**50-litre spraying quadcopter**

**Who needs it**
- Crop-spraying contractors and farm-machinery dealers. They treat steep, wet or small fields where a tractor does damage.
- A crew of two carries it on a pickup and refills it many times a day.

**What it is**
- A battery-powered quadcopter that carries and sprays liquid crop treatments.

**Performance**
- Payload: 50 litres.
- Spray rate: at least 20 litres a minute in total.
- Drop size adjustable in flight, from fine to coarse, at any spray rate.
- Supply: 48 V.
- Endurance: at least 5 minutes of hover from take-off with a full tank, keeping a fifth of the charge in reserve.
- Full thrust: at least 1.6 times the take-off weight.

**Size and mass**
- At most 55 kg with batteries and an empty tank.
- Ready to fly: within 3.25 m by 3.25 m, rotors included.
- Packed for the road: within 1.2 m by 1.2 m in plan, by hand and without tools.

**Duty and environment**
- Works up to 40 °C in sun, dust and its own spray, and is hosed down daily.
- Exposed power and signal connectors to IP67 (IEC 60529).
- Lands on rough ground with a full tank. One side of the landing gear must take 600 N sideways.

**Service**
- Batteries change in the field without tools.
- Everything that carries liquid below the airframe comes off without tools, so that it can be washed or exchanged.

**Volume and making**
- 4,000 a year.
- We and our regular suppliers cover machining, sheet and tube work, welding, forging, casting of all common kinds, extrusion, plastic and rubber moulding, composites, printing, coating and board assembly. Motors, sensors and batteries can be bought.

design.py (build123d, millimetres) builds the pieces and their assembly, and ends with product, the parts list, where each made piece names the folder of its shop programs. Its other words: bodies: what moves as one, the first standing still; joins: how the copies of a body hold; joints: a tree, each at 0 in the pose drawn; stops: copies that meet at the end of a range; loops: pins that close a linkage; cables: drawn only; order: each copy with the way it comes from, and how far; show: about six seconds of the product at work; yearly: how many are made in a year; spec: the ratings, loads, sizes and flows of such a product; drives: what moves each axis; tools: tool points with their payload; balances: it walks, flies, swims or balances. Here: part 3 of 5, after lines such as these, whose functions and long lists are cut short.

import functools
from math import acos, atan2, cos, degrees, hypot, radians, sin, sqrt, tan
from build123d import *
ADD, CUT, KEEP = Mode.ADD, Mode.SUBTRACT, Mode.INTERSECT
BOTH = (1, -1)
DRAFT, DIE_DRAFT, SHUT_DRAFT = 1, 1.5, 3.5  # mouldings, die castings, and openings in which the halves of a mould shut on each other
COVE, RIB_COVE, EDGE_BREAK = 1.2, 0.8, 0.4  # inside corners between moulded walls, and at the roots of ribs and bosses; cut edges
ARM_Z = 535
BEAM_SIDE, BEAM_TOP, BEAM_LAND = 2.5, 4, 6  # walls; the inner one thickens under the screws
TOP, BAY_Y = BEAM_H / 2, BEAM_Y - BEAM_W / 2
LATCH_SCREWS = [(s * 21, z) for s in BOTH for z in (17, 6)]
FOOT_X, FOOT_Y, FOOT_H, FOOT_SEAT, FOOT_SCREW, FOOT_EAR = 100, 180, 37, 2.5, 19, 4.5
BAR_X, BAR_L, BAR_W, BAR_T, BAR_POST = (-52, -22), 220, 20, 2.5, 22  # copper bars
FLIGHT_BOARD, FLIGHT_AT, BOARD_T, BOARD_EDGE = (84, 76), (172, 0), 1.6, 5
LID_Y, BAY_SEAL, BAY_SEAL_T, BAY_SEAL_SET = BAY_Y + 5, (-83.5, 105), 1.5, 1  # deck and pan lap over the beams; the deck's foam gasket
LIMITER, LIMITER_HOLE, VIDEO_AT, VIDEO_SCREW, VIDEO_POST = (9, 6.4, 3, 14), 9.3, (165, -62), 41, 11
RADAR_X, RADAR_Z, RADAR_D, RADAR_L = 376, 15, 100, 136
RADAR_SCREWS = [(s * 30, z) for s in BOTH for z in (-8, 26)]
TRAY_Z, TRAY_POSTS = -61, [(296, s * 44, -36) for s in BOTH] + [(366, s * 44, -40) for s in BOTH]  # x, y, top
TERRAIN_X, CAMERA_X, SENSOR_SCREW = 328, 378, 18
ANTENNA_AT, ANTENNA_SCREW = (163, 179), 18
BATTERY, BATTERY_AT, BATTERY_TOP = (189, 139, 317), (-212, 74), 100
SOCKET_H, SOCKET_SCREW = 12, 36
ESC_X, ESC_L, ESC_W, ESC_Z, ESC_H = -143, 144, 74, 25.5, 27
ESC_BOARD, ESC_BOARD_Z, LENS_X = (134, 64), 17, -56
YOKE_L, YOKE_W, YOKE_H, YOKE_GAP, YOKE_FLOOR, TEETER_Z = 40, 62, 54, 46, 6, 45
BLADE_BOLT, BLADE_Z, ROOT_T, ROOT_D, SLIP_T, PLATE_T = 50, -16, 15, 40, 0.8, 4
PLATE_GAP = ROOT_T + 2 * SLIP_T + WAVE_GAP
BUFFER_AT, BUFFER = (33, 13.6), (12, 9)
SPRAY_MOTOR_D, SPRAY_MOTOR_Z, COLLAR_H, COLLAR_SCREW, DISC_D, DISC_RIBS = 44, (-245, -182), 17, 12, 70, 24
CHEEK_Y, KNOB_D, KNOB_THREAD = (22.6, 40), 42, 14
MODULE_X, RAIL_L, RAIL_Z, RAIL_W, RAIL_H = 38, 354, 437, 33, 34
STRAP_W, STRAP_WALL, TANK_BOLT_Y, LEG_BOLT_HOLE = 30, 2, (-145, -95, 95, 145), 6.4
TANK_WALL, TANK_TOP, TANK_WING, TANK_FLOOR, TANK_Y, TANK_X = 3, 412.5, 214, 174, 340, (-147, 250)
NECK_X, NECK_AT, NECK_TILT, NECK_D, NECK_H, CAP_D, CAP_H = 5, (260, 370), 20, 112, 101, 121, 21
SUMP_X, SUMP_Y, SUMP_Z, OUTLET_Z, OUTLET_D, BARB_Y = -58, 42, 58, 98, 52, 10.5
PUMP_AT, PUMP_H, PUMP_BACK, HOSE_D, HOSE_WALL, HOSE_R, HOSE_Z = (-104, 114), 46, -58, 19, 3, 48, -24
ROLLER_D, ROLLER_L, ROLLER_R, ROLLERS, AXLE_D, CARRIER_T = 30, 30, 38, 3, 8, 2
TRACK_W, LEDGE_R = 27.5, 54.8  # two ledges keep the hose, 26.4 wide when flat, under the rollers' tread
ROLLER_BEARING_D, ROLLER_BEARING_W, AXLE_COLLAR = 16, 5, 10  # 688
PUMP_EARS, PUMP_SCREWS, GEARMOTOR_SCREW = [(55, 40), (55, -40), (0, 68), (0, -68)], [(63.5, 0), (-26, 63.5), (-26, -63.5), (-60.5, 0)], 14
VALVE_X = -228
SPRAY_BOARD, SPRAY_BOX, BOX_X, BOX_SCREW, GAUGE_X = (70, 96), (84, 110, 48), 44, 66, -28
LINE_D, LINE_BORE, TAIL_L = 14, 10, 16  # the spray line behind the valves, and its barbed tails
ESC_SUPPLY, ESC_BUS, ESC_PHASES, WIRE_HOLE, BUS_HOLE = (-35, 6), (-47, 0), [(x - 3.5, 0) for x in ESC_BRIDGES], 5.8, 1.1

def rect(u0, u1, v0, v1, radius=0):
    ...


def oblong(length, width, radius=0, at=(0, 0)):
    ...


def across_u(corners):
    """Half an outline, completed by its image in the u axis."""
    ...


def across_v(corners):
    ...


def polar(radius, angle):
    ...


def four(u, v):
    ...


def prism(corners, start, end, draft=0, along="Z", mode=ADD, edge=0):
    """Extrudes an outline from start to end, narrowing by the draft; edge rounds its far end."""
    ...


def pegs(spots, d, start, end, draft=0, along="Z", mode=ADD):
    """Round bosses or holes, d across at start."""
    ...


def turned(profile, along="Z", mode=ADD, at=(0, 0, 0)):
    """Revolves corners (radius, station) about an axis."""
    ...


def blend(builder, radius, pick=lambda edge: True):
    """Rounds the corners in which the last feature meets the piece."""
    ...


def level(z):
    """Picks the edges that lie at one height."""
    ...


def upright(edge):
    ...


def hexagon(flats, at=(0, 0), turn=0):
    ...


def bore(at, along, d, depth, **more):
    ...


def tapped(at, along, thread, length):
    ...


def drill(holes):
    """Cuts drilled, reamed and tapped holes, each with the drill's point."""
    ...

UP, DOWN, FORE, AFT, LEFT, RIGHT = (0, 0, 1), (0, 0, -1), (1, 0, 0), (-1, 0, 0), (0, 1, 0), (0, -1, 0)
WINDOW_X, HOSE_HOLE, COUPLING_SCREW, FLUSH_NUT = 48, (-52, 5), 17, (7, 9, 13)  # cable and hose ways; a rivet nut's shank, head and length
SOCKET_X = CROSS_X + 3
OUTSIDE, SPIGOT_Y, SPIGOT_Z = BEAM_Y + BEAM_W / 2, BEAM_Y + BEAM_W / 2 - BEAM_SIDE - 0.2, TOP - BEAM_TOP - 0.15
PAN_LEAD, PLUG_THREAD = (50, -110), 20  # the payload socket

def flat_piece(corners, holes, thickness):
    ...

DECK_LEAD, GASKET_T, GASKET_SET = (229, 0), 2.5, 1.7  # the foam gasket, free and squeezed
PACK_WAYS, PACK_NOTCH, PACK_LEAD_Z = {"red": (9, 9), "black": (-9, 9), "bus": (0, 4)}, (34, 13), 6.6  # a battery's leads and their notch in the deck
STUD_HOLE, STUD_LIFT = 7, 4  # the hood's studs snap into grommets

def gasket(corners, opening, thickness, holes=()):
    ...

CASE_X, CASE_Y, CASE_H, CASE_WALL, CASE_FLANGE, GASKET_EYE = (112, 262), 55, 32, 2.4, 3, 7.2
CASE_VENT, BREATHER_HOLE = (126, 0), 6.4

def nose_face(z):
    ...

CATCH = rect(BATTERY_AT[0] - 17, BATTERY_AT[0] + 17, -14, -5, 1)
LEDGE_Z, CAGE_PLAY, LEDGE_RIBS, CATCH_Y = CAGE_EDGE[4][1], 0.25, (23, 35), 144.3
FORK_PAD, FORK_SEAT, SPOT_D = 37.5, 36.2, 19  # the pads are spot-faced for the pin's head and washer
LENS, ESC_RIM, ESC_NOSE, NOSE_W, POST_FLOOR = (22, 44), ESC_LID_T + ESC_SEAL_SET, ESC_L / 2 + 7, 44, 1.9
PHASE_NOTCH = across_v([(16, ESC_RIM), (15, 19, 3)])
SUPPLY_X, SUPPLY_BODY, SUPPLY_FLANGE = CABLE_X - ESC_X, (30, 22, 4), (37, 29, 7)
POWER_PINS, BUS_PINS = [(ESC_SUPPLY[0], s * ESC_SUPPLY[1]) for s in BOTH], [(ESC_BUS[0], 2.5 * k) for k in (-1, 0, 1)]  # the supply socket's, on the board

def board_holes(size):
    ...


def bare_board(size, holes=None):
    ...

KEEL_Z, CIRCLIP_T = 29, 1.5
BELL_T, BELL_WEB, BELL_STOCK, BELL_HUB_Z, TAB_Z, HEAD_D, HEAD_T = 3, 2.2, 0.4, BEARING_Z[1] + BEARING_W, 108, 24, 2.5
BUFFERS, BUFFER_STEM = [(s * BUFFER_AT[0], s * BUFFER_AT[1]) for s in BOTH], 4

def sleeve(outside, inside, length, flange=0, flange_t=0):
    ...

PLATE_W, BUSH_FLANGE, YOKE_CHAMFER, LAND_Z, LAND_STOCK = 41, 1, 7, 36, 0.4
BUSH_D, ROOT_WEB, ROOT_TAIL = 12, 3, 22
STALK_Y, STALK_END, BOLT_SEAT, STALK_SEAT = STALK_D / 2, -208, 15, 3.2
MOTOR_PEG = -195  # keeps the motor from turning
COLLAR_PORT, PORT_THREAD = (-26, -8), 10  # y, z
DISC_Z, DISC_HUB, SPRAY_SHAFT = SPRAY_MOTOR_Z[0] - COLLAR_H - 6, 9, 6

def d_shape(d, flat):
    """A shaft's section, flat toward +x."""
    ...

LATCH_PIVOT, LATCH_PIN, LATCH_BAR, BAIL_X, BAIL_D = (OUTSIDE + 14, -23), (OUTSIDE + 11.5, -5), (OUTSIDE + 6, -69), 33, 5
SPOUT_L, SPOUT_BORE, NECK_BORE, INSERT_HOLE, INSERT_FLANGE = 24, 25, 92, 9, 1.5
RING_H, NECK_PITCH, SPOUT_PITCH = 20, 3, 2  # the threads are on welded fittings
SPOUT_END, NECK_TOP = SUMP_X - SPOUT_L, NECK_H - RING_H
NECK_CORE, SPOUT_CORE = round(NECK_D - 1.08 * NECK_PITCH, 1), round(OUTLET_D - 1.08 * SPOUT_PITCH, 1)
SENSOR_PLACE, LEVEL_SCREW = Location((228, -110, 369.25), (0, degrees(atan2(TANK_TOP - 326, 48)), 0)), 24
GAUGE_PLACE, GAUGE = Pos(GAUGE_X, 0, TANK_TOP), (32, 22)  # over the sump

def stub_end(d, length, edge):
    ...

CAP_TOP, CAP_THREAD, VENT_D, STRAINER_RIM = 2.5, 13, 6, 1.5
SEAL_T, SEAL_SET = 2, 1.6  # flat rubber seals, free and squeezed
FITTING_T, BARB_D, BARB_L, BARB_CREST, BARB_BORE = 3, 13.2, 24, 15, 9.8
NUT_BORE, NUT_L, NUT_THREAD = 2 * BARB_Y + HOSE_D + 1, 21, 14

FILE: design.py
def barb(start):
    """Half the section of a hose tail that points along z. The clip sits behind its barb."""
    return [(BARB_D / 2, start), (BARB_D / 2, start + BARB_L - 6), (BARB_CREST / 2, start + BARB_L - 6), (BARB_D / 2 - 0.6, start + BARB_L)]


def line_tail(start):
    """The same for the spray line's smaller tails."""
    r = LINE_BORE / 2
    return [(r + 0.1, start), (r + 0.1, start + TAIL_L - 5), (r + 0.8, start + TAIL_L - 5), (r - 0.2, start + TAIL_L)]


def make_outlet_fitting():
    """Two hose tails on a flange; z points out of the tank."""
    with BuildPart() as fitting:
        pegs([(0, 0)], SPOUT_CORE - 0.6, 0, FITTING_T, DRAFT)
        for s in BOTH:
            turned([(0, FITTING_T), *barb(FITTING_T), (0, FITTING_T + BARB_L)], at=(0, s * BARB_Y, 0))
        pegs([(0, s * BARB_Y) for s in BOTH], BARB_BORE, FITTING_T + BARB_L, 0, 0.5, mode=CUT)
    return fitting.part


def make_outlet_nut(threaded=True):
    """Origin on the fitting's flange."""
    rim = 3 - NUT_L
    with BuildPart() as nut:
        turned([(NUT_BORE / 2, 0), (SPOUT_CORE / 2 - 0.1, 0), (SPOUT_CORE / 2 + 0.1, rim + 1.4), (OUTLET_D / 2 + 0.3, rim), (OUTLET_D / 2 + 3, rim), (OUTLET_D / 2 + 2.6, 3, 1.5), (NUT_BORE / 2, 3)])
        with PolarLocations(0, 12):
            prism(rect(OUTLET_D / 2 + 2, OUTLET_D / 2 + 4.6, -1.4, 1.4), rim, 1, DRAFT)
        if threaded:
            pegs([(0, 0)], OUTLET_D, rim, rim + NUT_THREAD, mode=CUT)
    return nut.part


# ---------------------------------------------------------------- peristaltic pump

TRACK_R, PUMP_TOP, NOTCH_W, COVER_T = HOSE_R + HOSE_D / 2, 3, HOSE_D - 0.6, 2.5
CARRIER_GAP, GEARMOTOR_D, GEARMOTOR_L, PUMP_SHAFT, PUMP_FLAT = ROLLER_L + 0.6, 52, 86, 12, 4
CARRIER_Z = HOSE_Z + CARRIER_GAP / 2
AXLES = [polar(ROLLER_R, 360 / ROLLERS * k) for k in range(ROLLERS)]


def pump_plan(margin):
    with BuildSketch() as plan:
        with BuildLine():
            r, back = TRACK_R + margin, PUMP_BACK + 3.4 - margin
            ThreePointArc((0, -r), (r, 0), (0, r))
            FilletPolyline((0, r), (back, r), (back, -r), (0, -r), radius=margin + 1)
        make_face()
    return plan.face()


def ledge(outside, start, end):
    """Half a ring along the track, with a foot that is sunk in the wall it stands on."""
    foot = start - 1 if end > start else start + 1
    with BuildPart() as ring:
        turned([(LEDGE_R - 0.2, start, RIB_COVE), (LEDGE_R - 2, start), (LEDGE_R - 2, foot), (outside + 2, foot), (outside + 2, start), (outside, start, RIB_COVE), (outside - 0.1, end), (LEDGE_R, end)])
        prism(rect(0, 70, -70, 70), foot, end, 2, mode=KEEP)
    return ring.part


def make_pump_housing():
    """Open underneath; origin on top, on the pump's axis."""
    notch = across_v([(NOTCH_W / 2 + 0.35, -PUMP_H), (NOTCH_W / 2, HOSE_Z + NOTCH_W / 2, NOTCH_W / 2 - 0.3)])
    with BuildPart() as housing:
        floor = Plane.XY.offset(-PUMP_TOP)
        extrude(floor * pump_plan(3.4), PUMP_TOP)
        extrude(floor * pump_plan(3.4), PUMP_TOP - PUMP_H, taper=0.5)
        pegs(PUMP_EARS, 19, -PUMP_TOP, 0)
        pegs(PUMP_SCREWS, 8.4, -PUMP_TOP, 0)
        pegs(PUMP_SCREWS, 8.4, -PUMP_TOP, -PUMP_H, 0.5)
        with BuildPart(mode=CUT) as room:
            extrude(Plane.XY.offset(-PUMP_H) * pump_plan(0.34), PUMP_H - PUMP_TOP, taper=0.5)
            fillet(room.edges().filter_by(level(-PUMP_TOP)), 0.9)
        turned([(0, -PUMP_H), (TRACK_R + 1.1, -PUMP_H), (TRACK_R, 1.1 - PUMP_H), (0, 1.1 - PUMP_H)], mode=CUT)  # leads the cover's ledge in
        add(ledge(TRACK_R + 1, -PUMP_TOP, HOSE_Z + TRACK_W / 2))
        for s in BOTH:
            prism([(s * HOSE_R + u, *rest) for u, *rest in notch], PUMP_BACK - 1, PUMP_BACK + 6, along="X", mode=CUT)
        pegs(PUMP_SCREWS, 2.85, -PUMP_H, 13 - PUMP_H, 0.5, mode=CUT)
        pegs(PUMP_SCREWS, 4.8, 0, 13 - PUMP_H, 0.5, mode=CUT)
        pegs([(TRACK_R + 0.2, 0)], 2.6, 0, -8, DRAFT, mode=CUT)  # cores the ledge beside the boss
        pegs(PUMP_EARS, 5.6, -PUMP_TOP, 0, mode=CUT)
        pegs(four(GEARMOTOR_SCREW, GEARMOTOR_SCREW), 4.5, -PUMP_TOP, 0, mode=CUT)
        pegs([(0, 0)], 22.2, -PUMP_TOP, 0, mode=CUT)
    return housing.part


def make_pump_cover():
    """Its tongues grip the hose in the housing's notches. Origin on the housing's rim."""
    reach = PUMP_H + HOSE_Z
    with BuildPart() as cover:
        extrude(pump_plan(3), -COVER_T)
        pegs(PUMP_SCREWS, 9, 0, -COVER_T)
        add(ledge(TRACK_R + 0.1, 0, reach - TRACK_W / 2))
        with PolarLocations(0, 6, 30):
            prism(rect(8, 52, -1, 1), -COVER_T, -COVER_T - 3, 2)
        pegs([(0, 0)], 20, -COVER_T, -COVER_T - 3, 2)
        pegs([(0, 0)], 15, -COVER_T - 3, 0, 2, mode=CUT)  # a burst hose drains here
        for s in BOTH:
            prism(oblong(2.8, NOTCH_W - 0.6, 0, (PUMP_BACK + 1.8, s * HOSE_R)), 0, reach - 5, 0.7)
        fillet(cover.edges().filter_by(level(0)).filter_by_position(Axis.X, PUMP_BACK + 3, PUMP_BACK + 4).filter_by(Axis.Y), RIB_COVE)
        pegs([(s * HOSE_R, reach) for s in BOTH], NOTCH_W, PUMP_BACK - 1, PUMP_BACK + 5, along="X", mode=CUT)
        pegs(PUMP_SCREWS, 3.9, 0, -COVER_T, mode=CUT)
    return cover.part


CARRIER_OUTLINE = [(*polar(ROLLER_R + 2 * 12, 360 / ROLLERS * k), 12) for k in range(ROLLERS)]
CARRIER_HOLES = [(x, y, 4.2) for x, y in AXLES]
CARRIER_BORE = oblong(2 * PUMP_FLAT + 0.06, PUMP_SHAFT + 0.1, 1)  # both flats drive


def make_carrier_plate():
    with BuildPart() as plate:
        add(flat_piece(CARRIER_OUTLINE, CARRIER_HOLES, CARRIER_T))
        prism(CARRIER_BORE, 0, CARRIER_T, mode=CUT)
    return plate.part


ROLLER_SEAT, ROLLER_BORE = ROLLER_L / 2 - ROLLER_BEARING_W, ROLLER_BEARING_D - 0.06
AXLE_HOLES = [tapped((0, 0, s * CARRIER_GAP / 2), (0, 0, -s), 4, 8) for s in BOTH]


def make_roller_axle():
    """Its collar lies between the bearings' inner rings."""
    with BuildPart() as axle:
        turned(across_u([(0, CARRIER_GAP / 2), (AXLE_D / 2 - 0.4, CARRIER_GAP / 2), (AXLE_D / 2, CARRIER_GAP / 2 - 0.4), (AXLE_D / 2, ROLLER_SEAT), (AXLE_COLLAR / 2, ROLLER_SEAT)]))
        drill(AXLE_HOLES)
    return axle.part


def make_pump_roller(machined=True):
    """Runs on two sealed ball bearings, whose seats are milled."""
    r, half, seat = ROLLER_D / 2, ROLLER_L / 2, ROLLER_BEARING_D / 2
    with BuildPart() as roller:
        turned(across_u([(seat - 1.1, 0), (seat - 0.8, ROLLER_SEAT), (seat - 0.3, half - 0.6), (seat + 0.3, half), (seat + 2, half), (seat + 2.3, 1.5), (r - 2.8, 1.5), (r - 2.5, half - 0.5),
                         (r - 0.22, half - 0.5, 0.8), (r, 0)]))
        if machined:
            for s in BOTH:
                pegs([(0, 0)], ROLLER_BORE, s * half, s * ROLLER_SEAT, mode=CUT)
    return roller.part


BOX_WALL, BOX_POST, BOX_DRAFT, LID_SCREWS, LID_SKIRT = 2.4, 10, 0.6, four(48.5, 36), 6
BOX_OUTSIDE, BOX_INSIDE = (oblong(SPRAY_BOX[0] + more, SPRAY_BOX[1] + more, 5 + more / 2) for more in (2, -3.5))
BOX_GASKET = [oblong(SPRAY_BOX[0] + more, SPRAY_BOX[1] + more, 5 + more / 2) for more in (3.5, -6.5)]
ENTRY_HOLE, ENTRY_Z, ENTRY_WALL = 22, 30, 2.6
ENTRY_X = SPRAY_BOX[0] / 2 + 1 - ENTRY_Z * tan(radians(BOX_DRAFT))
ENTRY_WAYS = {1: {"payload": (-2.5, 1, 10), "level": (6.5, -3, 4)}, -1: {1: (5.5, -1, 5), -1: (-5.5, -1, 5), "gauge": (0, 5.5, 4)}}  # a hole for each lead in the front and the rear grommet
BOX_HOLES = [bore((s * (ENTRY_X + 1), 0, ENTRY_Z), (-s, 0, 0), ENTRY_HOLE, 5) for s in BOTH]


def make_spray_box(machined=True):
    """Houses the pump board on blind posts."""
    height, top = SPRAY_BOX[2], SPRAY_BOX[2] + GASKET_SET
    with BuildPart() as box:
        prism(BOX_OUTSIDE, 0, height, BOX_DRAFT)
        prism(oblong(22, 2 * BOX_SCREW + 14, 6), 0, 3, DRAFT)
        blend(box, COVE, level(3))
        pegs(LID_SCREWS, 8.6, 0, top, BOX_DRAFT)
        with BuildPart():
            for x, y in LID_SCREWS:
                prism(oblong(6, 5, 0, (0.92 * x, y)), 0, height - 3, BOX_DRAFT)
        blend(box, RIB_COVE, upright)
        prism(BOX_INSIDE, height, BOX_WALL, BOX_DRAFT, mode=CUT, edge=COVE)
        pegs(board_holes(SPRAY_BOARD), 6.6, BOX_WALL - 1, BOX_POST, DRAFT)
        blend(box, RIB_COVE)
        pegs(board_holes(SPRAY_BOARD), 2.35, BOX_POST, 1.4, 0.5, mode=CUT)
        pegs([(0, s * BOX_SCREW) for s in BOTH], 5.6, 0, 3, mode=CUT)
        pegs(LID_SCREWS, 2.85, top, top - 13, 0.5, mode=CUT)
        pegs(LID_SCREWS, 5, 0, top - 13, 0.5, mode=CUT)
        if machined:
            drill(BOX_HOLES)
    return box.part


def make_spray_lid():
    """Its skirt sheds liquid outside the seal. Origin on the box's columns."""
    length, width = 2 * LID_SCREWS[0][0] + 10.4, SPRAY_BOX[1] + 6
    with BuildPart() as lid:
        prism(oblong(length + 4, width + 4, 8), -LID_SKIRT, BOX_WALL, 2, edge=1.5)
        prism(oblong(length, width, 6), -LID_SKIRT, 0, 2, mode=CUT, edge=1)
        pegs(LID_SCREWS, 3.9, 0, BOX_WALL, mode=CUT)
        pegs([(0, 0)], BREATHER_HOLE, 0, BOX_WALL, mode=CUT)
    return lid.part


def make_spray_gasket():
    """Sticks in the lid."""
    return gasket(*BOX_GASKET, GASKET_T)


def make_spray_board():
    return bare_board(SPRAY_BOARD)


# ---------------------------------------------------------------- pins and sleeves

# Shank, head, thread, the thread's blank, tail, grip, hexagon socket
HINGE_PIN, TEETER_PIN = (9.96, 17, 8, 7.19, 13.5, 2 * FORK_SEAT - 0.2, 6), (7.96, 14, 6, 5.35, 11, YOKE_W - 0.05, 5)
PIN_HEAD, PIN_SOCKET = 4, 3


def pin_profile(size, rolled=True):
    """Half the section of a shouldered pin; origin under its head."""
    d, head, thread, blank, tail, grip, _ = size
    threaded = [(thread / 2, -grip - 1.6), (thread / 2, -grip - tail)] if rolled else [(blank / 2, -grip - tail)]
    return [(0, PIN_HEAD), (head / 2 - 0.6, PIN_HEAD), (head / 2, PIN_HEAD - 0.6), (head / 2, 0), (d / 2, 0), (d / 2, 0.4 - grip), (d / 2 - 0.4, -grip), (blank / 2, -grip), (blank / 2, -grip - 1.6), *threaded, (0, -grip - tail)]


def pivot_pin(size):
    with BuildPart() as pin:
        turned(pin_profile(size))
        prism(hexagon(size[-1]), PIN_HEAD, PIN_HEAD - PIN_SOCKET, mode=CUT)
    return pin.part


def make_hinge_pin():
    return pivot_pin(HINGE_PIN)


def make_teeter_pin():
    return pivot_pin(TEETER_PIN)


BLADE_BUSH, SLIP_WASHER = (BUSH_D - 0.05, 8.1, PLATE_GAP), (30, BUSH_D + 0.3, SLIP_T)


def make_blade_bush():
    return sleeve(*BLADE_BUSH)


def make_slip_washer():
    return sleeve(*SLIP_WASHER)


def make_wave_washer():
    """Three waves in strip 0.3 thick, drawn a little into what they press on."""
    def wave(radius):
        return Edge.make_spline([Vector(*polar(radius, 30 * k), 0.3 * cos(radians(90 * k)) + 0.2) for k in range(12)], periodic=True)
    with BuildPart() as washer:
        add(Solid.extrude(Face.make_surface_from_curves(wave(6.5), wave(12)), (0, 0, 0.3)))
    return washer.part

# ---------------------------------------------------------------- bought units

VENTS = [(73, 13, 9, 7), (55, 6, 8, 7), (33, 10, 9, 9)]  # from the middle, width, height, rows
FOOT_PEG = (BATTERY[0] / 2 - 12, BATTERY[1] / 2 - 12)
LATCH_BLOCK = rect(-40, 40, LEDGE_Z - BATTERY_TOP, -13, 1)
END_LUG, TONGUE_ROOM = (BATTERY[0] + 10, 80), rect(-16, 16, CATCH[0][1] - BATTERY_TOP, LEDGE_Z - BATTERY_TOP + 1)


def make_battery_shell():
    """Perforated guard round the cells. Origin in the middle of the battery's top."""
    length, width, height = BATTERY
    with BuildPart() as shell:
        prism(oblong(length - 2, width - 2, 6), -6, 4 - height)
        prism(oblong(length - 5, width - 5, 4.5), -6, 5.5 - height, mode=CUT)
        prism(LATCH_BLOCK, -width, width, along="Y", mode=CUT)
        for s in BOTH:
            prism(oblong(40, width, 0, (s * (length / 2 - 4), 0)), -6, -56, mode=CUT)
        prism(oblong(length, END_LUG[1]), -56, LEDGE_Z - BATTERY_TOP, mode=CUT)
        prism(TONGUE_ROOM, -width, width, along="Y", mode=CUT)
        with Locations([(8.5 * i, 0, -158 - 8.5 * k) for i in range(-2, 3) for k in range(10)]):
            Cylinder(1.25, width, rotation=(90, 0, 0), mode=CUT)
        for x, w, h, rows in VENTS:
            with Locations([(s * x, 0, -158 - 15.5 * k) for s in BOTH for k in range(rows)]):
                Box(w, width, h, mode=CUT)
        with Locations([(0, 14 * j, -158 - 15.5 * k) for j in range(-3, 4, 2) for k in range(8)]):
            Box(length, 14, 9, mode=CUT)
        pegs(four(*FOOT_PEG), 8, -height, 6 - height, mode=CUT)
    return shell.part


SOCKET_Z, SIGNAL_PINS = TOP + SOCKET_H - BATTERY_TOP, four(2.5, 2.5)
LATCH_REACH, BARB_REACH = 73.6, 73.2  # from the battery's middle


def make_battery_pack():
    """Cells, cap with grip and plug, feet, the blocks and lugs on which it hangs, and the side latches that hook into the cage."""
    length, width, height = BATTERY
    ledge, catch = LEDGE_Z - BATTERY_TOP, CATCH[2][1] - BATTERY_TOP
    with BuildPart() as pack:
        prism(oblong(length - 5, width - 5, 4.5), -6, 5.5 - height)
        prism(oblong(length - 30, width - 6, 8), -6, -2)
        prism(oblong(*END_LUG), -56, ledge)
        for s in BOTH:
            prism(TONGUE_ROOM, s * width, s * (width / 2 - 4.5), along="Y", mode=CUT)
            prism([(s * (length / 2 - 24), -56), (s * (length / 2 - 24), -6), (s * (length / 2 - 36), -6), (s * (length / 2 - 36), 0), (s * (length / 2 - 12), 0, 2), (s * (length / 2 - 12), -12), (s * length / 2, -12, 3),
                   (s * length / 2, -56)], -width / 2, width / 2, along="Y")
            prism(LATCH_BLOCK, s * (width / 2 - 5), s * LATCH_REACH, along="Y")
            prism(rect(-21, 21, -36, -15, 1), s * LATCH_REACH, s * (LATCH_REACH - 1.5), along="Y", mode=CUT)
            prism(rect(-11, 11, -23, -18, 1), s * LATCH_REACH, s * (width / 2 - 0.5), along="Y", mode=CUT)
            prism(rect(-21, 21, ledge + 4, -39, 1), s * LATCH_REACH, s * (LATCH_REACH - 1), along="Y", mode=CUT)
            pegs([(t * 34, z) for t in BOTH for z in (-20, -42, -66)], 6, s * LATCH_REACH, s * (LATCH_REACH - 1.5), along="Y", mode=CUT)
            prism([(s * y, z) for y, z in ((68.6, ledge), (70, ledge), (70, catch - 0.5), (BARB_REACH, catch - 0.5), (70, catch - 8), (68.6, catch - 8))], -15, 15, along="X")
        prism(oblong(96, 90, 10), -2, -30, mode=CUT)
        prism(oblong(26, 92), -2, -13)  # grip
        prism([(length / 2 - 1, -24), (length / 2 + 20, -30), (length / 2 + 34, -38), (length / 2 + 34, SOCKET_Z), (length / 2 - 1, SOCKET_Z)], -30, 30, along="Y")
        for s in BOTH:
            prism(oblong(12, 3, 0, (-SOCKET_X - BATTERY_AT[0], s * 12)), SOCKET_Z, SOCKET_Z - 9)  # blades
        pegs([(x - SOCKET_X - BATTERY_AT[0], y) for x, y in SIGNAL_PINS], 1.5, SOCKET_Z, SOCKET_Z - 6)
        with BuildPart() as feet:
            for x, y in four(*FOOT_PEG):
                prism(oblong(24, 24, 5, (x, y)), -height, 32 - height)
            prism(across_v([(length / 2 - 24, -height), (length / 2 - 24, 18 - height), (length / 2 - 10, 33 - height)]), -width, width, along="Y", mode=CUT)
            prism(oblong(length - 2, width - 2, 6), -6, 4 - height, mode=CUT)
        pegs(four(*FOOT_PEG), 8, 3 - height, 6 - height)
    return pack.part


def make_battery_socket():
    with BuildPart() as socket:
        prism(oblong(22, 2 * SOCKET_SCREW - 12, 3), 0, SOCKET_H)
        prism(oblong(14, 2 * SOCKET_SCREW + 12, 5), 0, 5)
        for s in BOTH:
            prism(oblong(12.2, 3, 0, (0, s * 12)), SOCKET_H, 2, mode=CUT)
        pegs(SIGNAL_PINS, 1.6, SOCKET_H, 5, mode=CUT)
        pegs([(0, s * SOCKET_SCREW) for s in BOTH], 4.6, 0, 5, mode=CUT)
    return socket.part


def make_bus_insulator():
    with BuildPart() as post:
        prism(hexagon(15), 0, BAR_POST)
        drill([tapped((0, 0, 0), UP, 5, 7.5), tapped((0, 0, BAR_POST), DOWN, 5, 7)])
    return post.part


LUG_PALM = 1.5


def make_cable_lug(barrel):
    """Its barrel points along x."""
    with BuildPart() as lug:
        prism(rect(-5.5, 12, -5.5, 5.5, 3), 0, LUG_PALM)
        pegs([(0, barrel / 2 + 0.1)], barrel, 8, 19, along="X")
        pegs([(0, barrel / 2 + 0.1)], barrel - 2.4, 19, 11, along="X", mode=CUT)
        pegs([(0, 0)], 5.4, 0, LUG_PALM, mode=CUT)
    return lug.part


def make_clinch_stud():
    """The knurled collar under its head bites into the bar. Origin under the bar."""
    with BuildPart() as stud:
        turned([(0, -0.6), (3.25, -0.6), (3.25, 0), (2.54, 0), (2.54, 1), (2.5, 1), (2.5, 11.5), (2, 12), (0, 12)])
    return stud.part


PHASE_PINS, PHASE_KEY, PHASE_FACE, PHASE_PLUG_L = [(y, 11.2) for y in (-10, 0, 10)], (5, 16), ESC_NOSE + 2, 13


def make_phase_socket():
    """Slides into the case's notch, bedded in sealant, and stands on the gasket."""
    with BuildPart() as socket:
        prism(PHASE_NOTCH, ESC_L / 2 - 2, PHASE_FACE, along="X")
        for start, end in ((ESC_NOSE + 0.1, PHASE_FACE), (ESC_NOSE - 5.4, ESC_NOSE - 3.4)):
            prism(rect(-17.2, 17.2, ESC_RIM, 20.5), start, end, along="X")
        pegs(PHASE_PINS, 7, PHASE_FACE, PHASE_FACE - 9, along="X", mode=CUT)
        pegs([PHASE_KEY], 2.6, PHASE_FACE, PHASE_FACE - 9, along="X", mode=CUT)
    return socket.part


def make_phase_plug():
    """Moulded onto the motor's leads. Its seal and catch are left off"""
    with BuildPart() as plug:
        prism(oblong(34, 14, 3, PHASE_PINS[1]), PHASE_FACE, PHASE_FACE + PHASE_PLUG_L, along="X")
        pegs(PHASE_PINS, 7, PHASE_FACE, PHASE_FACE - 8.5, along="X")
        pegs([PHASE_KEY], 2.4, PHASE_FACE, PHASE_FACE - 8.5, along="X")
    return plug.part


SUPPLY_PINS, SUPPLY_DEPTH, SUPPLY_PLUG_H = [(x - SUPPLY_X, y) for x, y in (*POWER_PINS, ESC_BUS)], 7, 15


def make_supply_socket():
    """Soldered into the controller's board."""
    with BuildPart() as socket:
        prism(oblong(*SUPPLY_BODY), 0, ESC_BOARD_Z)
        prism(oblong(*SUPPLY_FLANGE), ESC_RIM, ESC_RIM + 1.6)
        for pins, hole in ((POWER_PINS, WIRE_HOLE), (BUS_PINS, BUS_HOLE)):
            pegs([(x - SUPPLY_X, y) for x, y in pins], hole - 0.2, ESC_BOARD_Z, ESC_BOARD_Z + BOARD_T + 1)
        pegs(SUPPLY_PINS, 6, 0, SUPPLY_DEPTH, mode=CUT)
    return socket.part


def make_supply_plug():
    """Angled; it lies in the tube's slot. Its seal and catch are left off"""
    with BuildPart() as plug:
        prism(oblong(*SUPPLY_BODY), 0, -SUPPLY_PLUG_H)
        pegs(SUPPLY_PINS, 6, 0, SUPPLY_DEPTH - 0.5)
    return plug.part


def make_video_link():
    """Encodes the camera's picture and sends it, through the nylon tub, on its own aerials."""
    with BuildPart() as link:
        prism(oblong(70, 44, 5), 0, 20, edge=2)
        prism(oblong(2 * VIDEO_SCREW + 10, 14, 4), 0, 3)
        pegs([(s * VIDEO_SCREW, 0) for s in BOTH], 3.9, 0, 3, mode=CUT)
    return link.part


def make_antenna():
    with BuildPart() as antenna:
        turned([(0, -9), (2.8, -9), (2.8, 0), (23, 0), (23, 3), (14, 3), (13.4, 56, 2.5), (0, 56)])
        pegs([(0, s * ANTENNA_SCREW) for s in BOTH], 4.4, 0, 3, mode=CUT)
    return antenna.part


RADAR_BOLTS = [tapped((nose_face(z) - 0.1, y, z), FORE, 4, 9) for y, z in RADAR_SCREWS] + [tapped((x, y, top), UP, 4, 9) for x, y, top in TRAY_POSTS[2:]]


def make_nose_radar():
    with BuildPart() as radar:
        turned(across_u([(0, RADAR_L / 2), (RADAR_D / 2, RADAR_L / 2, 4)]), "Y", at=(RADAR_X, 0, RADAR_Z))
        prism([(nose_face(-18), -18), (nose_face(36), 36), (RADAR_X - 20, 36), (RADAR_X - 20, -18)], -40, 40, along="Y")
        prism(oblong(30, 112, 5, (TRAY_POSTS[2][0], 0)), TRAY_POSTS[2][2], -20)
        for s in BOTH:
            pegs([(RADAR_X + x, RADAR_Z + z) for x, z in (polar(42, 60 * k) for k in range(6))], 6, s * RADAR_L / 2, s * (RADAR_L / 2 - 5), along="Y", mode=CUT)
        drill(RADAR_BOLTS)
    return radar.part


SENSOR_BOLTS = [tapped((0, s * SENSOR_SCREW, 0), DOWN, 4, 8) for s in BOTH]


def make_terrain_radar():
    with BuildPart() as radar:
        prism([(-24, 0), (22, 0), (22, -34), (14, -34), (14, -47), (-22, -47), (-22, -34), (-30, -34), (-30, -24), (-24, -24)], -34, 34, along="Y")
        pegs([(0, -30)], 9, -30, -44, along="X")  # plug
        drill(SENSOR_BOLTS)
    return radar.part


def make_camera():
    with BuildPart() as camera:
        prism([(-22, 0), (14, 0), (14, -22), (18, -24), (13, -48, 2), (-12, -48, 2), (-22, -36)], -26, 26, along="Y")
        pegs([(0, -34)], 16, 10, 19, along="X")
        drill(SENSOR_BOLTS)
    return camera.part


def make_level_sensor():
    with BuildPart() as sensor:
        prism(oblong(62, 32, 12), 0, 18, 4, edge=4)
        prism(oblong(16, 2 * LEVEL_SCREW + 14, 6), 0, 3)
        pegs([(0, s * LEVEL_SCREW) for s in BOTH], 5.5, 0, 3, mode=CUT)
    return sensor.part


def make_level_gauge():
    """Looks down through the tank's roof into the sump, and reads the level from full to empty."""
    with BuildPart() as gauge:
        add(stub_end(*GAUGE, 3))
        prism(oblong(16, 2 * LEVEL_SCREW + 14, 6), 0, 3)
        pegs([(0, s * LEVEL_SCREW) for s in BOTH], 5.5, 0, 3, mode=CUT)
    return gauge.part


INSERT_THREAD = 12.5


def make_tank_insert(flange):
    """Blind polyethylene boss round a threaded insert, spin-welded into the wall."""
    floor = flange - INSERT_THREAD
    with BuildPart() as insert:
        turned([(2.5, flange), (7, flange), (7, 0), (INSERT_HOLE / 2, 0), (INSERT_HOLE / 2, floor - 2), (0, floor - 2), (0, floor), (2.5, floor)])
    return insert.part


STRAINER_D, STRAINER_LIP, RING_THREAD = NECK_BORE - 1.2, 97, RING_H - 5.5


def make_neck_ring():
    """Origin on the weld, with a spigot in the tank's opening. The strainer lies below its sealing face."""
    with BuildPart() as ring:
        turned([(NECK_BORE / 2 - 0.05, -TANK_WALL), (NECK_BORE / 2 - 0.05, 0), (NECK_D / 2, 0), (NECK_D / 2, RING_THREAD), (NECK_CORE / 2 - 0.5, RING_THREAD + 2), (NECK_CORE / 2 - 0.5, RING_H),
                (STRAINER_LIP / 2 + 0.3, RING_H), (STRAINER_LIP / 2 + 0.3, RING_H - STRAINER_RIM), (STRAINER_D / 2 + 0.2, RING_H - STRAINER_RIM), (NECK_BORE / 2 - 2.5, -TANK_WALL)])
    return ring.part


def make_outlet_spout():
    """Origin on the weld, with a spigot in the tank's wall."""
    with BuildPart() as spout:
        turned([(SPOUT_BORE / 2 - 0.05, -TANK_WALL), (SPOUT_BORE / 2 - 0.05, 0), (OUTLET_D / 2 + 3, 0), (OUTLET_D / 2 + 3, 3), (OUTLET_D / 2, 3), (OUTLET_D / 2, SPOUT_L - 1.5), (OUTLET_D / 2 - 1.5, SPOUT_L), (19, SPOUT_L),
                (19, 4), (SPOUT_BORE / 2 - 2, 4), (SPOUT_BORE / 2 - 2, -TANK_WALL)])
    return spout.part


def make_fill_strainer():
    with BuildPart() as basket:
        turned([(0, -70), (38, -70), (STRAINER_D / 2, 0), (STRAINER_LIP / 2, 0), (STRAINER_LIP / 2, STRAINER_RIM), (STRAINER_D / 2 - 1, STRAINER_RIM), (37.1, -69), (0, -69)])
        pegs([polar(24, 60 * k) for k in range(6)], 18, -71, -68, mode=CUT)
    return basket.part


def make_outlet_filter():
    """Rubber rim of a gauze disc. The gauze is left off, simplified."""
    return sleeve(SPOUT_CORE - 0.6, 32, SEAL_T)


GEARMOTOR_BOLTS = [tapped((x, y, 0), UP, 4, 8) for x, y in four(GEARMOTOR_SCREW, GEARMOTOR_SCREW)]
PUMP_SHAFT_END = CARRIER_Z - CARRIER_GAP - CARRIER_T + 0.4
PUMP_SHAFT_BOLT = [tapped((0, 0, PUMP_SHAFT_END), UP, 4, 10)]


def make_pump_motor():
    with BuildPart() as motor:
        turned([(PUMP_SHAFT / 2 + 0.05, -2), (11, -2), (11, 0), (GEARMOTOR_D / 2, 0), (GEARMOTOR_D / 2, 34), (24, 34), (24, GEARMOTOR_L, 4), (0, GEARMOTOR_L), (0, 20.1), (PUMP_SHAFT / 2 + 0.05, 20.1)])
        drill(GEARMOTOR_BOLTS)
    return motor.part


def make_pump_shaft():
    with BuildPart() as shaft:
        pegs([(0, 0)], PUMP_SHAFT, PUMP_SHAFT_END, 20)
        for s in BOTH:
            prism(rect(s * PUMP_FLAT, s * PUMP_SHAFT, -PUMP_SHAFT, PUMP_SHAFT), PUMP_SHAFT_END, CARRIER_Z + CARRIER_T, mode=CUT)
        drill(PUMP_SHAFT_BOLT)
    return shaft.part


PUMP_Z = TANK_FLOOR - INSERT_FLANGE
VALVE_TAIL, VALVE_TOP, VALVE_OUT = 20, 50, 64


def pump_hose(side):
    """From the tank's outlet, round the pump's track, to the valve."""
    x, y, z = PUMP_AT[0], side * PUMP_AT[1], PUMP_Z + HOSE_Z
    back = x + PUMP_BACK - 2
    tail, inlet, outlet = Vector(back, side * BARB_Y, OUTLET_Z), Vector(back, y - side * HOSE_R, z), y + side * HOSE_R
    start = Vector(SPOUT_END - SEAL_SET - FITTING_T - 4, tail.Y, tail.Z)
    with BuildPart() as hose:
        with BuildLine():
            Line(start, tail)
            ThreePointArc(tail, (tail + inlet) / 2 - ((inlet - tail).length / 2, 0, 0), inlet)
            Line(inlet, (x, inlet.Y, z))
            ThreePointArc((x, inlet.Y, z), (x + HOSE_R, y, z), (x, outlet, z))
            Line((x, outlet, z), (VALVE_X + VALVE_TAIL + 2, outlet, z))
        with BuildSketch(Plane(start, z_dir=AFT)):
            Circle(HOSE_D / 2)
            Circle(HOSE_D / 2 - HOSE_WALL, mode=CUT)
        sweep()
    return hose.part


def make_left_pump_hose():
    return pump_hose(1)


def make_right_pump_hose():
    return pump_hose(-1)


def make_hose_clip():
    """Its catch is left off"""
    return sleeve(HOSE_D + 1.4, HOSE_D - 0.2, 7)


def make_line_end():
    """So much of the spray line as lies on a tail."""
    return sleeve(LINE_D, LINE_BORE, TAIL_L)


def make_ear_clip():
    """Pinched shut behind the barb. Its ear is left off"""
    return sleeve(LINE_D + 1, LINE_D - 0.2, 7)


def make_spray_valve():
    """Origin where its inlet, which points along x, meets the upright passage."""
    with BuildPart() as valve:
        turned([(0, -16), (7.5, -16), (7.5, -9), (9, -9), (9, 24), (13, 30), (13, VALVE_TOP + 12), (10, VALVE_OUT), *line_tail(VALVE_OUT), (0, VALVE_OUT + TAIL_L)])
        turned([(0, 0), (9, 0), (9, VALVE_TAIL), *barb(VALVE_TAIL), (0, VALVE_TAIL + BARB_L)], "X")
        prism(rect(-24, 18, -15, 15, 5), 34, VALVE_TOP + 4, edge=3)
        prism(rect(12, 20, -12, 12, 3), 34, VALVE_TOP + 28, edge=2)
        pegs([(0, 0)], 9, 0, VALVE_TAIL + BARB_L, along="X", mode=CUT)
        pegs([(0, 0)], 8, -4, VALVE_OUT + TAIL_L, mode=CUT)
    return valve.part


SPRAY_MOTOR_BOLTS = [tapped((s * COLLAR_SCREW, 0, SPRAY_MOTOR_Z[0]), UP, 3, 7) for s in BOTH]
SPRAY_SHAFT_BOLT = [tapped((0, 0, DISC_Z + 2.5), UP, 3, 8)]


def make_atomizer_motor():
    low, high = SPRAY_MOTOR_Z
    r = SPRAY_MOTOR_D / 2
    with BuildPart() as motor:
        turned([(SPRAY_SHAFT / 2 + 0.05, low), (r, low, 1), (r, low + 8), (r - 0.6, low + 8.5), (r - 0.6, STALK_END - 8), (r, STALK_END - 7.5), (r, high), (0, high), (0, low + 30.1), (SPRAY_SHAFT / 2 + 0.05, low + 30.1)])
        for s in BOTH:
            pegs([(0, MOTOR_PEG)], 5.05, s * r, s * (r - 4), along="Y", mode=CUT)
        drill(SPRAY_MOTOR_BOLTS)
    return motor.part


def make_atomizer_shaft():
    with BuildPart() as shaft:
        pegs([(0, 0)], SPRAY_SHAFT, DISC_Z + DISC_HUB + 0.5, SPRAY_MOTOR_Z[0] + 30)
        extrude(Plane.XY.offset(DISC_Z + 2.5) * d_shape(SPRAY_SHAFT, 2.5), DISC_HUB - 2)
        drill(SPRAY_SHAFT_BOLT)
    return shaft.part


ELBOW_OUT, ELBOW_UP, ELBOW_THREAD = 10, 24, 8


def make_hose_elbow():
    """Its thread points along y."""
    with BuildPart() as elbow:
        pegs([(0, 0)], PORT_THREAD, 0, ELBOW_THREAD, along="Y")
        prism(oblong(13, 13, 3), 0, -ELBOW_OUT - 6.5, along="Y")
        turned([(0, 0), (6, 0), (6, ELBOW_UP - TAIL_L), *line_tail(ELBOW_UP - TAIL_L), (0, ELBOW_UP)], at=(0, -ELBOW_OUT, 0))
        pegs([(0, 0)], 7, ELBOW_THREAD, -ELBOW_OUT, along="Y", mode=CUT)
        pegs([(0, -ELBOW_OUT)], 8, -4, ELBOW_UP, mode=CUT)
    return elbow.part


def make_stalk_knob():
    with BuildPart() as knob:
        turned([(0, 16), (KNOB_D / 2, 14, 1.5), (KNOB_D / 2, 6), (12, 3), (12, 0), (4, 0), (4, KNOB_THREAD), (0, KNOB_THREAD)])
        prism(oblong(KNOB_D - 5, 9, 3), KNOB_THREAD, 26, 5, edge=2)  # finger bar
    return knob.part


def make_latch_base():
    y, z = LATCH_PIVOT
    with BuildPart() as base:
        prism(rect(-28, 28, -31, 23, 3), OUTSIDE, OUTSIDE + 3, along="Y")
        for s in BOTH:
            prism([(OUTSIDE, -31), (y + 7, -31, 6), (y + 7, -16, 6), (OUTSIDE, -13)], s * 14.2, s * 19, along="X")
        pegs([LATCH_PIVOT], 6, -19, 19, along="X")
        for s in BOTH:
            pegs([LATCH_PIVOT], 11, s * 19, s * 23, 12, "X")
        pegs(LATCH_SCREWS, 5.5, OUTSIDE, OUTSIDE + 3, along="Y", mode=CUT)
    return base.part


def make_latch_lever():
    y, z = LATCH_PIVOT
    with BuildPart() as lever:
        prism([(y - 7, z - 7, 6), (y + 5.7, z - 10.5), (y + 7, z), (y + 6, 20), (y + 3, 48, 2), (y - 2, 48), (y - 4, 20), (OUTSIDE + 3, 18), (OUTSIDE + 3, 10), (y - 7, 4)], -14, 14, along="X")
        prism([(y - 4, -12), (y + 6.6, -12), (y + 6, 20), (y + 3, 48, 2), (y - 2, 48), (y - 4, 20)], -15.6, 15.6, along="X")
        pegs([LATCH_PIN], 9, -BAIL_X + 2.2, BAIL_X - 2.2, along="X")
        pegs([LATCH_PIVOT], 6.1, -20, 20, along="X", mode=CUT)
        pegs([LATCH_PIN], BAIL_D + 0.1, -BAIL_X, BAIL_X, along="X", mode=CUT)
    return lever.part


def make_latch_bail():
    with BuildPart() as bail:
        pegs([LATCH_PIN, LATCH_BAR], BAIL_D, -BAIL_X, BAIL_X, along="X")
        for s in BOTH:
            top, bottom = Vector(s * BAIL_X, *LATCH_PIN), Vector(s * BAIL_X, *LATCH_BAR)
            add(Solid.make_cylinder(BAIL_D / 2 - 0.1, (bottom - top).length, Plane(top, z_dir=bottom - top)))
            pegs([LATCH_PIN, LATCH_BAR], 7, s * (BAIL_X - 2), s * (BAIL_X + 2.8), along="X")
    return bail.part


# ---------------------------------------------------------------- standard parts

BUTTON = {3: (5.7, 1.65), 4: (7.6, 2.2), 5: (9.5, 2.75), 6: (10.5, 3.3), 8: (14, 4.4)}
CAP_HEAD, PAN_HEAD = {3: 5.5, 4: 7, 5: 8.5, 6: 10, 8: 13}, {2.9: (5.5, 2.41), 3.5: (6.6, 2.9), 4.2: (8, 3.49)}
LOCK_NUT = {3: (5.5, 2.4, 4), 4: (7, 3.2, 5), 5: (8, 4.7, 6.2), 6: (10, 5.2, 7), 8: (13, 6.8, 9.2)}
WASHER = {3: (7, 3.2, 0.5), 4: (9, 4.3, 0.8), 5: (10, 5.3, 1), 6: (12, 6.4, 1.6), 8: (16, 8.4, 1.6)}


def screw(d, length, head, socket, point=0.6):
    with BuildPart() as part:
        turned([(0, -length), (max(d / 2 - point, 0.4), -length), (d / 2, point - length), (d / 2, 0), *head, (0, head[-1][1])])
        prism(hexagon(socket), head[-1][1], 0.45 * head[-1][1], mode=CUT)
    return part.part


def make_cap_screw(d, length):
    r = CAP_HEAD[d] / 2
    return screw(d, length, [(r, 0), (r, 0.9 * d), (r - 0.08 * d, d)], 0.8 * d)


def make_button_screw(d, length):
    r, h = BUTTON[d][0] / 2, BUTTON[d][1]
    return screw(d, length, [(r, 0), (r, 0.15 * h), (0.9 * r, 0.4 * h), (0.44 * r, h)], 0.6 * d)


def make_tapping_screw(d, length):
    r, h = PAN_HEAD[d][0] / 2, PAN_HEAD[d][1]
    return screw(d, length, [(r, 0), (r, 0.58 * h), (0.65 * r, h)], 0.6 * d, 0.8 * d)


def make_hexagon_bolt(d, length):
    with BuildPart() as bolt:
        pegs([(0, 0)], d, 0, -length)
        prism(hexagon(LOCK_NUT[d][0]), 0, 5.3)
    return bolt.part


def make_nut(d, locking=True):
    flats, height, overall = LOCK_NUT[d]
    with BuildPart() as nut:
        prism(hexagon(flats), 0, height)
        if locking:
            pegs([(0, 0)], 0.94 * flats, height, overall, 20)
        pegs([(0, 0)], d, 0, overall, mode=CUT)
    return nut.part


def make_ring(outside, inside, length, flange=0):
    """Washers, bearing rings, standoffs and flanged bushes."""
    return sleeve(outside, inside, length, flange, BUSH_FLANGE if flange else 0)


def make_dowel(d, length):
    with BuildPart() as dowel:
        turned([(0, 0), (d / 2 - 0.5, 0), (d / 2, 0.5), (d / 2, length - 0.5), (d / 2 - 0.5, length), (0, length)])
    return dowel.part


def make_circlip():
    """DIN 472, for a 35 bore."""
    with BuildPart() as clip:
        add(sleeve(36.9, 31, CIRCLIP_T))
        prism(rect(10, 20, -4, 4), 0, CIRCLIP_T, mode=CUT)
    return clip.part


def make_buffer():
    """Stops the hub's rocking while the low blade is still 40 above its arm."""
    r = BUFFER_STEM / 2
    with BuildPart() as buffer:
        turned([(0, -BELL_T - 3), (1.6, -BELL_T - 3), (r + 0.7, -BELL_T), (r, -BELL_T), (r, 0), (BUFFER[0] / 2, 0), (BUFFER[0] / 2 - 1, BUFFER[1]), (0, BUFFER[1])])
    return buffer.part


def make_grommet(hole, wall, ways=()):
    """Seals a hole round its leads."""
    r, lip = hole / 2, hole / 2 + 1.5
    with BuildPart() as grommet:
        turned([(0, -2), (lip, -2), (lip, 0), (r, 0), (r, wall), (lip, wall), (lip, wall + 2), (0, wall + 2)])
        for x, y, d in ways:
            pegs([(x, y)], d, -2, wall + 2, mode=CUT)
    return grommet.part


def make_cable_guide():
    """The leads and the hose slide through it as the arm folds. Origin on the knuckle's."""
    with BuildPart() as guide:
        turned([(18.2, 10, 1.5), (21.95, 10), (22.2, 18), (18.2, 18, 1.5)], "X")
    return guide.part


def make_membrane_vent():
    """Passes air and no liquid. Origin on the outside of its wall."""
    r = BREATHER_HOLE / 2
    with BuildPart() as vent:
        turned([(0, 4), (6, 4, 1), (6, 0), (r, 0), (r, -CASE_WALL), (r + 0.7, -CASE_WALL), (r - 0.4, -5), (1.8, -5), (1.8, 2), (0, 2)])
    return vent.part


COUPLING_FLANGE, COUPLING_TOP, COUPLING_MOUTH, COUPLING_TAIL, COUPLING_TURN = 3, BEAM_TOP, -11, (26, -19), 38


def make_hose_coupling():
    """Parts the spray line where the module comes off."""
    with BuildPart() as coupling:
        prism(oblong(2 * COUPLING_SCREW + 10, 26, 6), 0, -COUPLING_FLANGE)
        turned([(0, COUPLING_MOUTH), (11, COUPLING_MOUTH), (11, 0), (9.8, 0), (9.8, COUPLING_TOP), *line_tail(COUPLING_TOP), (0, COUPLING_TOP + TAIL_L)])
        prism(rect(-7, 7, 9, 20, 2), COUPLING_MOUTH + 1, -5)
        pegs([(0, 0)], 12, COUPLING_MOUTH, -3, mode=CUT)
        pegs([(0, 0)], 8, -3, COUPLING_TOP + TAIL_L, mode=CUT)
        pegs([(s * COUPLING_SCREW, 0) for s in BOTH], 4.4, 0, -COUPLING_FLANGE, mode=CUT)
    return coupling.part


def make_coupling_plug():
    """Angled, with its tail along x. The groove for the latch is left off"""
    reach, low = COUPLING_TAIL
    with BuildPart() as plug:
        turned([(0, -3.5), (6, -3.5), (6, COUPLING_MOUTH), (8, COUPLING_MOUTH), (8, low - 7, 2), (0, low - 7)])
        turned([(0, 0), (6, 0), (6, reach - TAIL_L), *line_tail(reach - TAIL_L), (0, reach)], "X", at=(0, 0, low))
        pegs([(0, 0)], 8.4, 0, low - 4.4, mode=CUT)
        pegs([(0, low)], 8, 0, reach, along="X", mode=CUT)
    return plug.part


def make_flush_nut():
    """Countersunk rivet nut, drawn as it goes in."""
    d, head, length = FLUSH_NUT
    with BuildPart() as nut:
        turned([(2.7, 0), (head / 2, 0), (d / 2, (d - head) / 2), (d / 2, -length), (2.5, -length), (2.5, -4), (2.7, -4)])
    return nut.part


def make_lead_seal():
    """Fills a notch of the deck round a battery's leads, and stands on the gasket. Origin on the frame, at the deck's rear edge."""
    width, height = PACK_NOTCH
    with BuildPart() as seal:
        prism(across_v([(width / 2 + 0.6, BAY_SEAL_SET), (width / 2, height + 0.8)]), 0.2, 9, along="X")
        prism(rect(-width / 2 - 2, width / 2 + 2, BAY_SEAL_SET, height + 2), 9, 11, along="X")
        for y, d in PACK_WAYS.values():
            pegs([(y, PACK_LEAD_Z)], d, 0, 11, along="X", mode=CUT)
    return seal.part


def make_ball_stud():
    """Cuts its thread in a post of the hood. Origin under the post."""
    with BuildPart() as stud:
        turned([(0, 8), (1, 8), (1.75, 6.5), (1.75, -2), (2, -2), (2, -9), (2.7, -9.6), (2.7, -11), (1.2, -13), (0, -13)])
        prism(hexagon(7), 0, 2 - STUD_LIFT)
    return stud.part


def make_vent_valve():
    """Duckbill: lets air into the tank, and no liquid out. Origin under the cap's top."""
    r, top = VENT_D / 2, CAP_TOP + 1
    with BuildPart() as valve:
        turned([(2, top + 1), (r + 1.5, top + 1), (r + 1.5, top), (r, top), (r, -2), (r + 0.7, -2), (r, -4), (0.6, -11), (0, -11), (0, -9.5), (2, -4)])
    return valve.part


SOCKET_NUT, SOCKET_L, PLUG_RING, PLUG_OUT = 3, 13, 8, (28, -17)


def make_payload_socket():
    """Origin on top of the floor pan."""
    with BuildPart() as socket:
        turned([(0, -SOCKET_L), (PLUG_THREAD / 2, -SOCKET_L), (PLUG_THREAD / 2, 0), (13, 0), (13, 2.5), (8, 2.5), (8, 8), (0, 8)])
    return socket.part


def make_socket_nut():
    with BuildPart() as nut:
        prism(hexagon(24), 0, SOCKET_NUT)
        pegs([(0, 0)], PLUG_THREAD, 0, SOCKET_NUT, mode=CUT)
    return nut.part


def make_payload_plug():
    """Angled."""
    reach, low = PLUG_OUT
    with BuildPart() as plug:
        turned([(0, -PLUG_RING), (PLUG_THREAD / 2, -PLUG_RING), (PLUG_THREAD / 2, 0), (12, 0), (12, -10), (9, -10), (9, low - 7, 4), (0, low - 7)])
        pegs([(0, low)], 12, 0, reach, along="X")
    return plug.part


def make_ring_terminal():
    """Its insulated barrel points along x."""
    with BuildPart() as terminal:
        prism(rect(-4.5, 8, -4.5, 4.5, 3), 0, LUG_PALM)
        pegs([(0, 3.6)], 7, 6, 14, along="X")
        pegs([(0, 3.6)], 5, 14, 8, along="X", mode=CUT)
        pegs([(0, 0)], 5.4, 0, LUG_PALM, mode=CUT)
    return terminal.part


CLIP_EYE = (10, 3.6)


def make_cable_clip():
    """Origin under its screw."""
    with BuildPart() as clip:
        prism(rect(-5, 5, -5, CLIP_EYE[0], 2), 0, 2)
        pegs([CLIP_EYE], 7, -5, 5, along="X")
        pegs([CLIP_EYE], 5, -5, 5, along="X", mode=CUT)
        pegs([(0, 0)], 4.4, 0, 2, mode=CUT)
    return clip.part


AERIAL_X = 150


def make_radio_aerial():
    """Sticks under the roof of the computer's case."""
    with BuildPart() as aerial:
        prism(oblong(20, 80), 0, -0.8)
    return aerial.part


# ---------------------------------------------------------------- building up
# Each fit() adds copies to PLACES, to their body and to the order of assembly.
# Every screw that goes into a tapped hole, a rivet nut or a plain nut has a locking patch to DIN 267-28.

PLACES, BODIES, ORDER = {}, {"frame": []}, []
JOINS, JOINTS, STOPS, LOOPS, DRIVES, CABLES = [], [], [], [], [], []
TRAVEL = 120
HERE, PLATFORM, DECK = Pos(0, 0, 0), Pos(0, 0, ARM_Z), Pos(0, 0, ARM_Z + TOP)


def point(place, at=(0, 0, 0)):
    return [round(v, 3) for v in (place * Pos(*at)).position]


def heading(place, way):
    return [round(v, 5) + 0.0 for v in (place * Pos(*way)).position - place.position]


def seat(place, at, way=UP):
    """Where a screw's head or a nut bears, with z pointing away from the work."""
    return place * Plane(at, x_dir=LEFT if way[0] else FORE, z_dir=way).location


def facing(place, at, x_way, z_way):
    return place * Plane(at, x_dir=x_way, z_dir=z_way).location


def copy(name, place, body="frame"):
    PLACES.setdefault(name, []).append(place)
    BODIES.setdefault(body, []).append(f"{name}-{len(PLACES[name])}")
    return BODIES[body][-1]


def entry(way, travel, more):
    return more if "path" in more or "in_place" in more else {"from": way, "travel": travel, **more}


def fit(steps, name, places, body="frame", way=UP, travel=TRAVEL, **more):
    """Puts copies in, each from the side that way names in its own coordinates. Returns the name of the copy, or a list of them."""
    several = isinstance(places, list)
    names, sides = [], {}
    for place in places if several else [places]:
        names.append(copy(name, place, body))
        sides.setdefault(tuple(heading(place, way)), []).append(names[-1])
    steps += [{"put": group, **entry(list(side), travel, more)} for side, group in sides.items()]
    return names if several else names[0]


def fit_unit(steps, parts, place, way=UP, travel=TRAVEL, **more):
    """Puts in the parts (name, body) of one bought unit."""
    names = [copy(name, place, body) for name, body in parts]
    steps.append({"put": names, **entry(heading(place, way), travel, more)})
    return names


def fit_group(steps, name, inner, place=HERE, way=UP, travel=TRAVEL, **more):
    steps += [{"group": name, "steps": inner}, {"put": ["@" + name], **entry(heading(place, way), travel, more)}]


def join(kind, first, *others):
    JOINS.extend([first, other, kind] for other in others)


def hinge(name, on, place, axis=UP, at=(0, 0, 0), ends=(), **more):
    """Adds the joint that moves the body of this name. ends: (angle, copy, copy) for each stop."""
    JOINTS.append({"name": name, "type": "hinge", "on": on, "moves": name, "at": point(place, at), "axis": heading(place, axis), **more})
    if ends:
        JOINTS[-1]["range"] = [round(end[0], 2) for end in ends]
        STOPS.extend({"joint": name, "at": round(angle, 2), "between": pair} for angle, *pair in ends if pair)


def cable(d, finish, *runs):
    """Each run is a body, a place, and points in that place's coordinates."""
    spots = [(body, Vector(point(place, at))) for body, place, points in runs for at in points]
    ways = [(spots[k][1] - spots[k - 1][1]).normalized() for k in range(1, len(spots))]
    CABLES.append({"d": d, "finish": finish, "through": [[body, list(at), [round(v, 3) for v in (before + after).normalized()]] for (body, at), before, after in zip(spots, ways[:1] + ways, ways + ways[-1:])]})


def fit_line(steps, name, tail, fitting, body="frame"):
    """Pushes the spray line over a fitting's barb, and clips it. tail: the root of the tail, which points along z."""
    end = fit(steps, name, tail, body, travel=30)
    join("clamp", end, fitting, fit(steps, "Ear clip", tail * Pos(0, 0, 2), body, travel=30))

def build_pump(steps, side, name):
    pump, inner, carrier = Pos(PUMP_AT[0], side * PUMP_AT[1], PUMP_Z), [], []
    fit(inner, "Pump housing", pump)
    DRIVES.append({"joint": name, "by": fit_unit(inner, [("Pump motor", "frame"), ("Pump shaft", name)], pump), "rated": 2.2, "peak": 4, "speed": 2400})  # 30 ml a turn: 12 L/min
    fit(inner, "Button screw M4x8", [seat(pump, (x, y, -PUMP_TOP), DOWN) for x, y in four(GEARMOTOR_SCREW, GEARMOTOR_SCREW)])
    under = CARRIER_Z - CARRIER_GAP - CARRIER_T
    fit(carrier, "Carrier plate", pump * Pos(0, 0, CARRIER_Z), name)
    axles = [pump * Pos(x, y, HOSE_Z) for x, y in AXLES]
    for k, axle in enumerate(axles):
        roller, body = [], f"{name} roller {k + 1}"
        rings, shell = [("Roller outer ring", body), ("Roller inner ring", name)], fit(roller, "Pump roller", axle, body)
        join("press", shell, fit_unit(roller, rings, axle * Pos(0, 0, ROLLER_SEAT))[0])
        fit(roller, "Roller axle", axle, name, DOWN)
        join("press", shell, fit_unit(roller, rings, axle * Pos(0, 0, -ROLLER_L / 2), DOWN)[0])
        fit_group(carrier, body + " unit", roller, way=DOWN)
    fit(carrier, "Button screw M4x8", [seat(pump, (x, y, CARRIER_Z + CARRIER_T)) for x, y in AXLES], name)
    fit(carrier, "Carrier plate", pump * Pos(0, 0, under), name, DOWN)
    fit(carrier, "Button screw M4x8", [seat(pump, (x, y, under), DOWN) for x, y in AXLES], name)
    fit_group(inner, name + " carrier", carrier, way=DOWN)
    fit(inner, "Carrier washer", seat(pump, (0, 0, under), DOWN), name)
    fit(inner, "Button screw M4x8", seat(pump, (0, 0, under - 1), DOWN), name)
    fit_group(steps, name + " unit", inner, way=DOWN)
    fit(steps, "Button screw M5x12", [seat(pump, (x, side * y, -PUMP_TOP), DOWN) for x, y in PUMP_EARS[:3]])
    hinge(name, "frame", pump, (0, 0, side))
    for k, axle in enumerate(axles):
        hinge(f"{name} roller {k + 1}", name, axle)
    hose = fit(steps, "Left pump hose" if side > 0 else "Right pump hose", HERE, in_place="threaded")
    rim = pump * Pos(0, 0, -PUMP_H)
    fit(steps, "Pump cover", rim, way=DOWN)
    fit(steps, "Tapping screw 3.5x13", [seat(rim, (x, y, -COVER_T), DOWN) for x, y in PUMP_SCREWS])
    valve = Pos(VALVE_X, side * (PUMP_AT[1] + HOSE_R), PUMP_Z + HOSE_Z)
    clip = fit(steps, "Hose clip", seat(valve, (VALVE_TAIL + 15, 0, 0), AFT))
    body = fit(steps, "Spray valve", valve, way=AFT)
    join("clamp", hose, clip, body, fit(steps, "Hose clip", seat(HERE, (SPOUT_END - SEAL_SET - FITTING_T - 8 - 2 * side, side * BARB_Y, OUTLET_Z), AFT), in_place="opened"))
    fit_line(steps, "Module hose end", valve * Pos(0, 0, VALVE_OUT), body)


RAILS = [Pos(MODULE_X, s * FOOT_Y, RAIL_Z) for s in BOTH]
BOX, STRAP_TOP = Pos(BOX_X, 0, TANK_TOP + INSERT_FLANGE), RAIL_Z + STRAP_W / 2
ENTRIES = {s: facing(BOX, (s * ENTRY_X, 0, ENTRY_Z), (0, -s, 0), (-s, 0, 0)) for s in BOTH}


def build_spray_box(steps):
    box = fit(steps, "Spray box", BOX)
    fit(steps, "Button screw M5x12", [seat(BOX, (0, s * BOX_SCREW, 3)) for s in BOTH])
    fit(steps, "Spray board", BOX * Pos(0, 0, BOX_POST))
    fit(steps, "Tapping screw 2.9x9.5", [seat(BOX, (x, y, BOX_POST + BOARD_T)) for x, y in board_holes(SPRAY_BOARD)])
    join("snap", box, *(fit(steps, name, ENTRIES[s], way=DOWN, travel=10) for s, name in zip(BOTH, ("Cable entry", "Rear cable entry"))))
    top = BOX * Pos(0, 0, SPRAY_BOX[2] + GASKET_SET)
    lid = fit(inner := [], "Spray lid", top)
    join("glue", lid, fit(inner, "Spray gasket", top * Pos(0, 0, -GASKET_T), way=DOWN))
    join("snap", lid, fit(inner, "Membrane vent", top * Pos(0, 0, BOX_WALL)))
    fit_group(steps, "spray lid", inner)
    fit(steps, "Tapping screw 3.5x13", [seat(top, (x, y, BOX_WALL)) for x, y in LID_SCREWS])
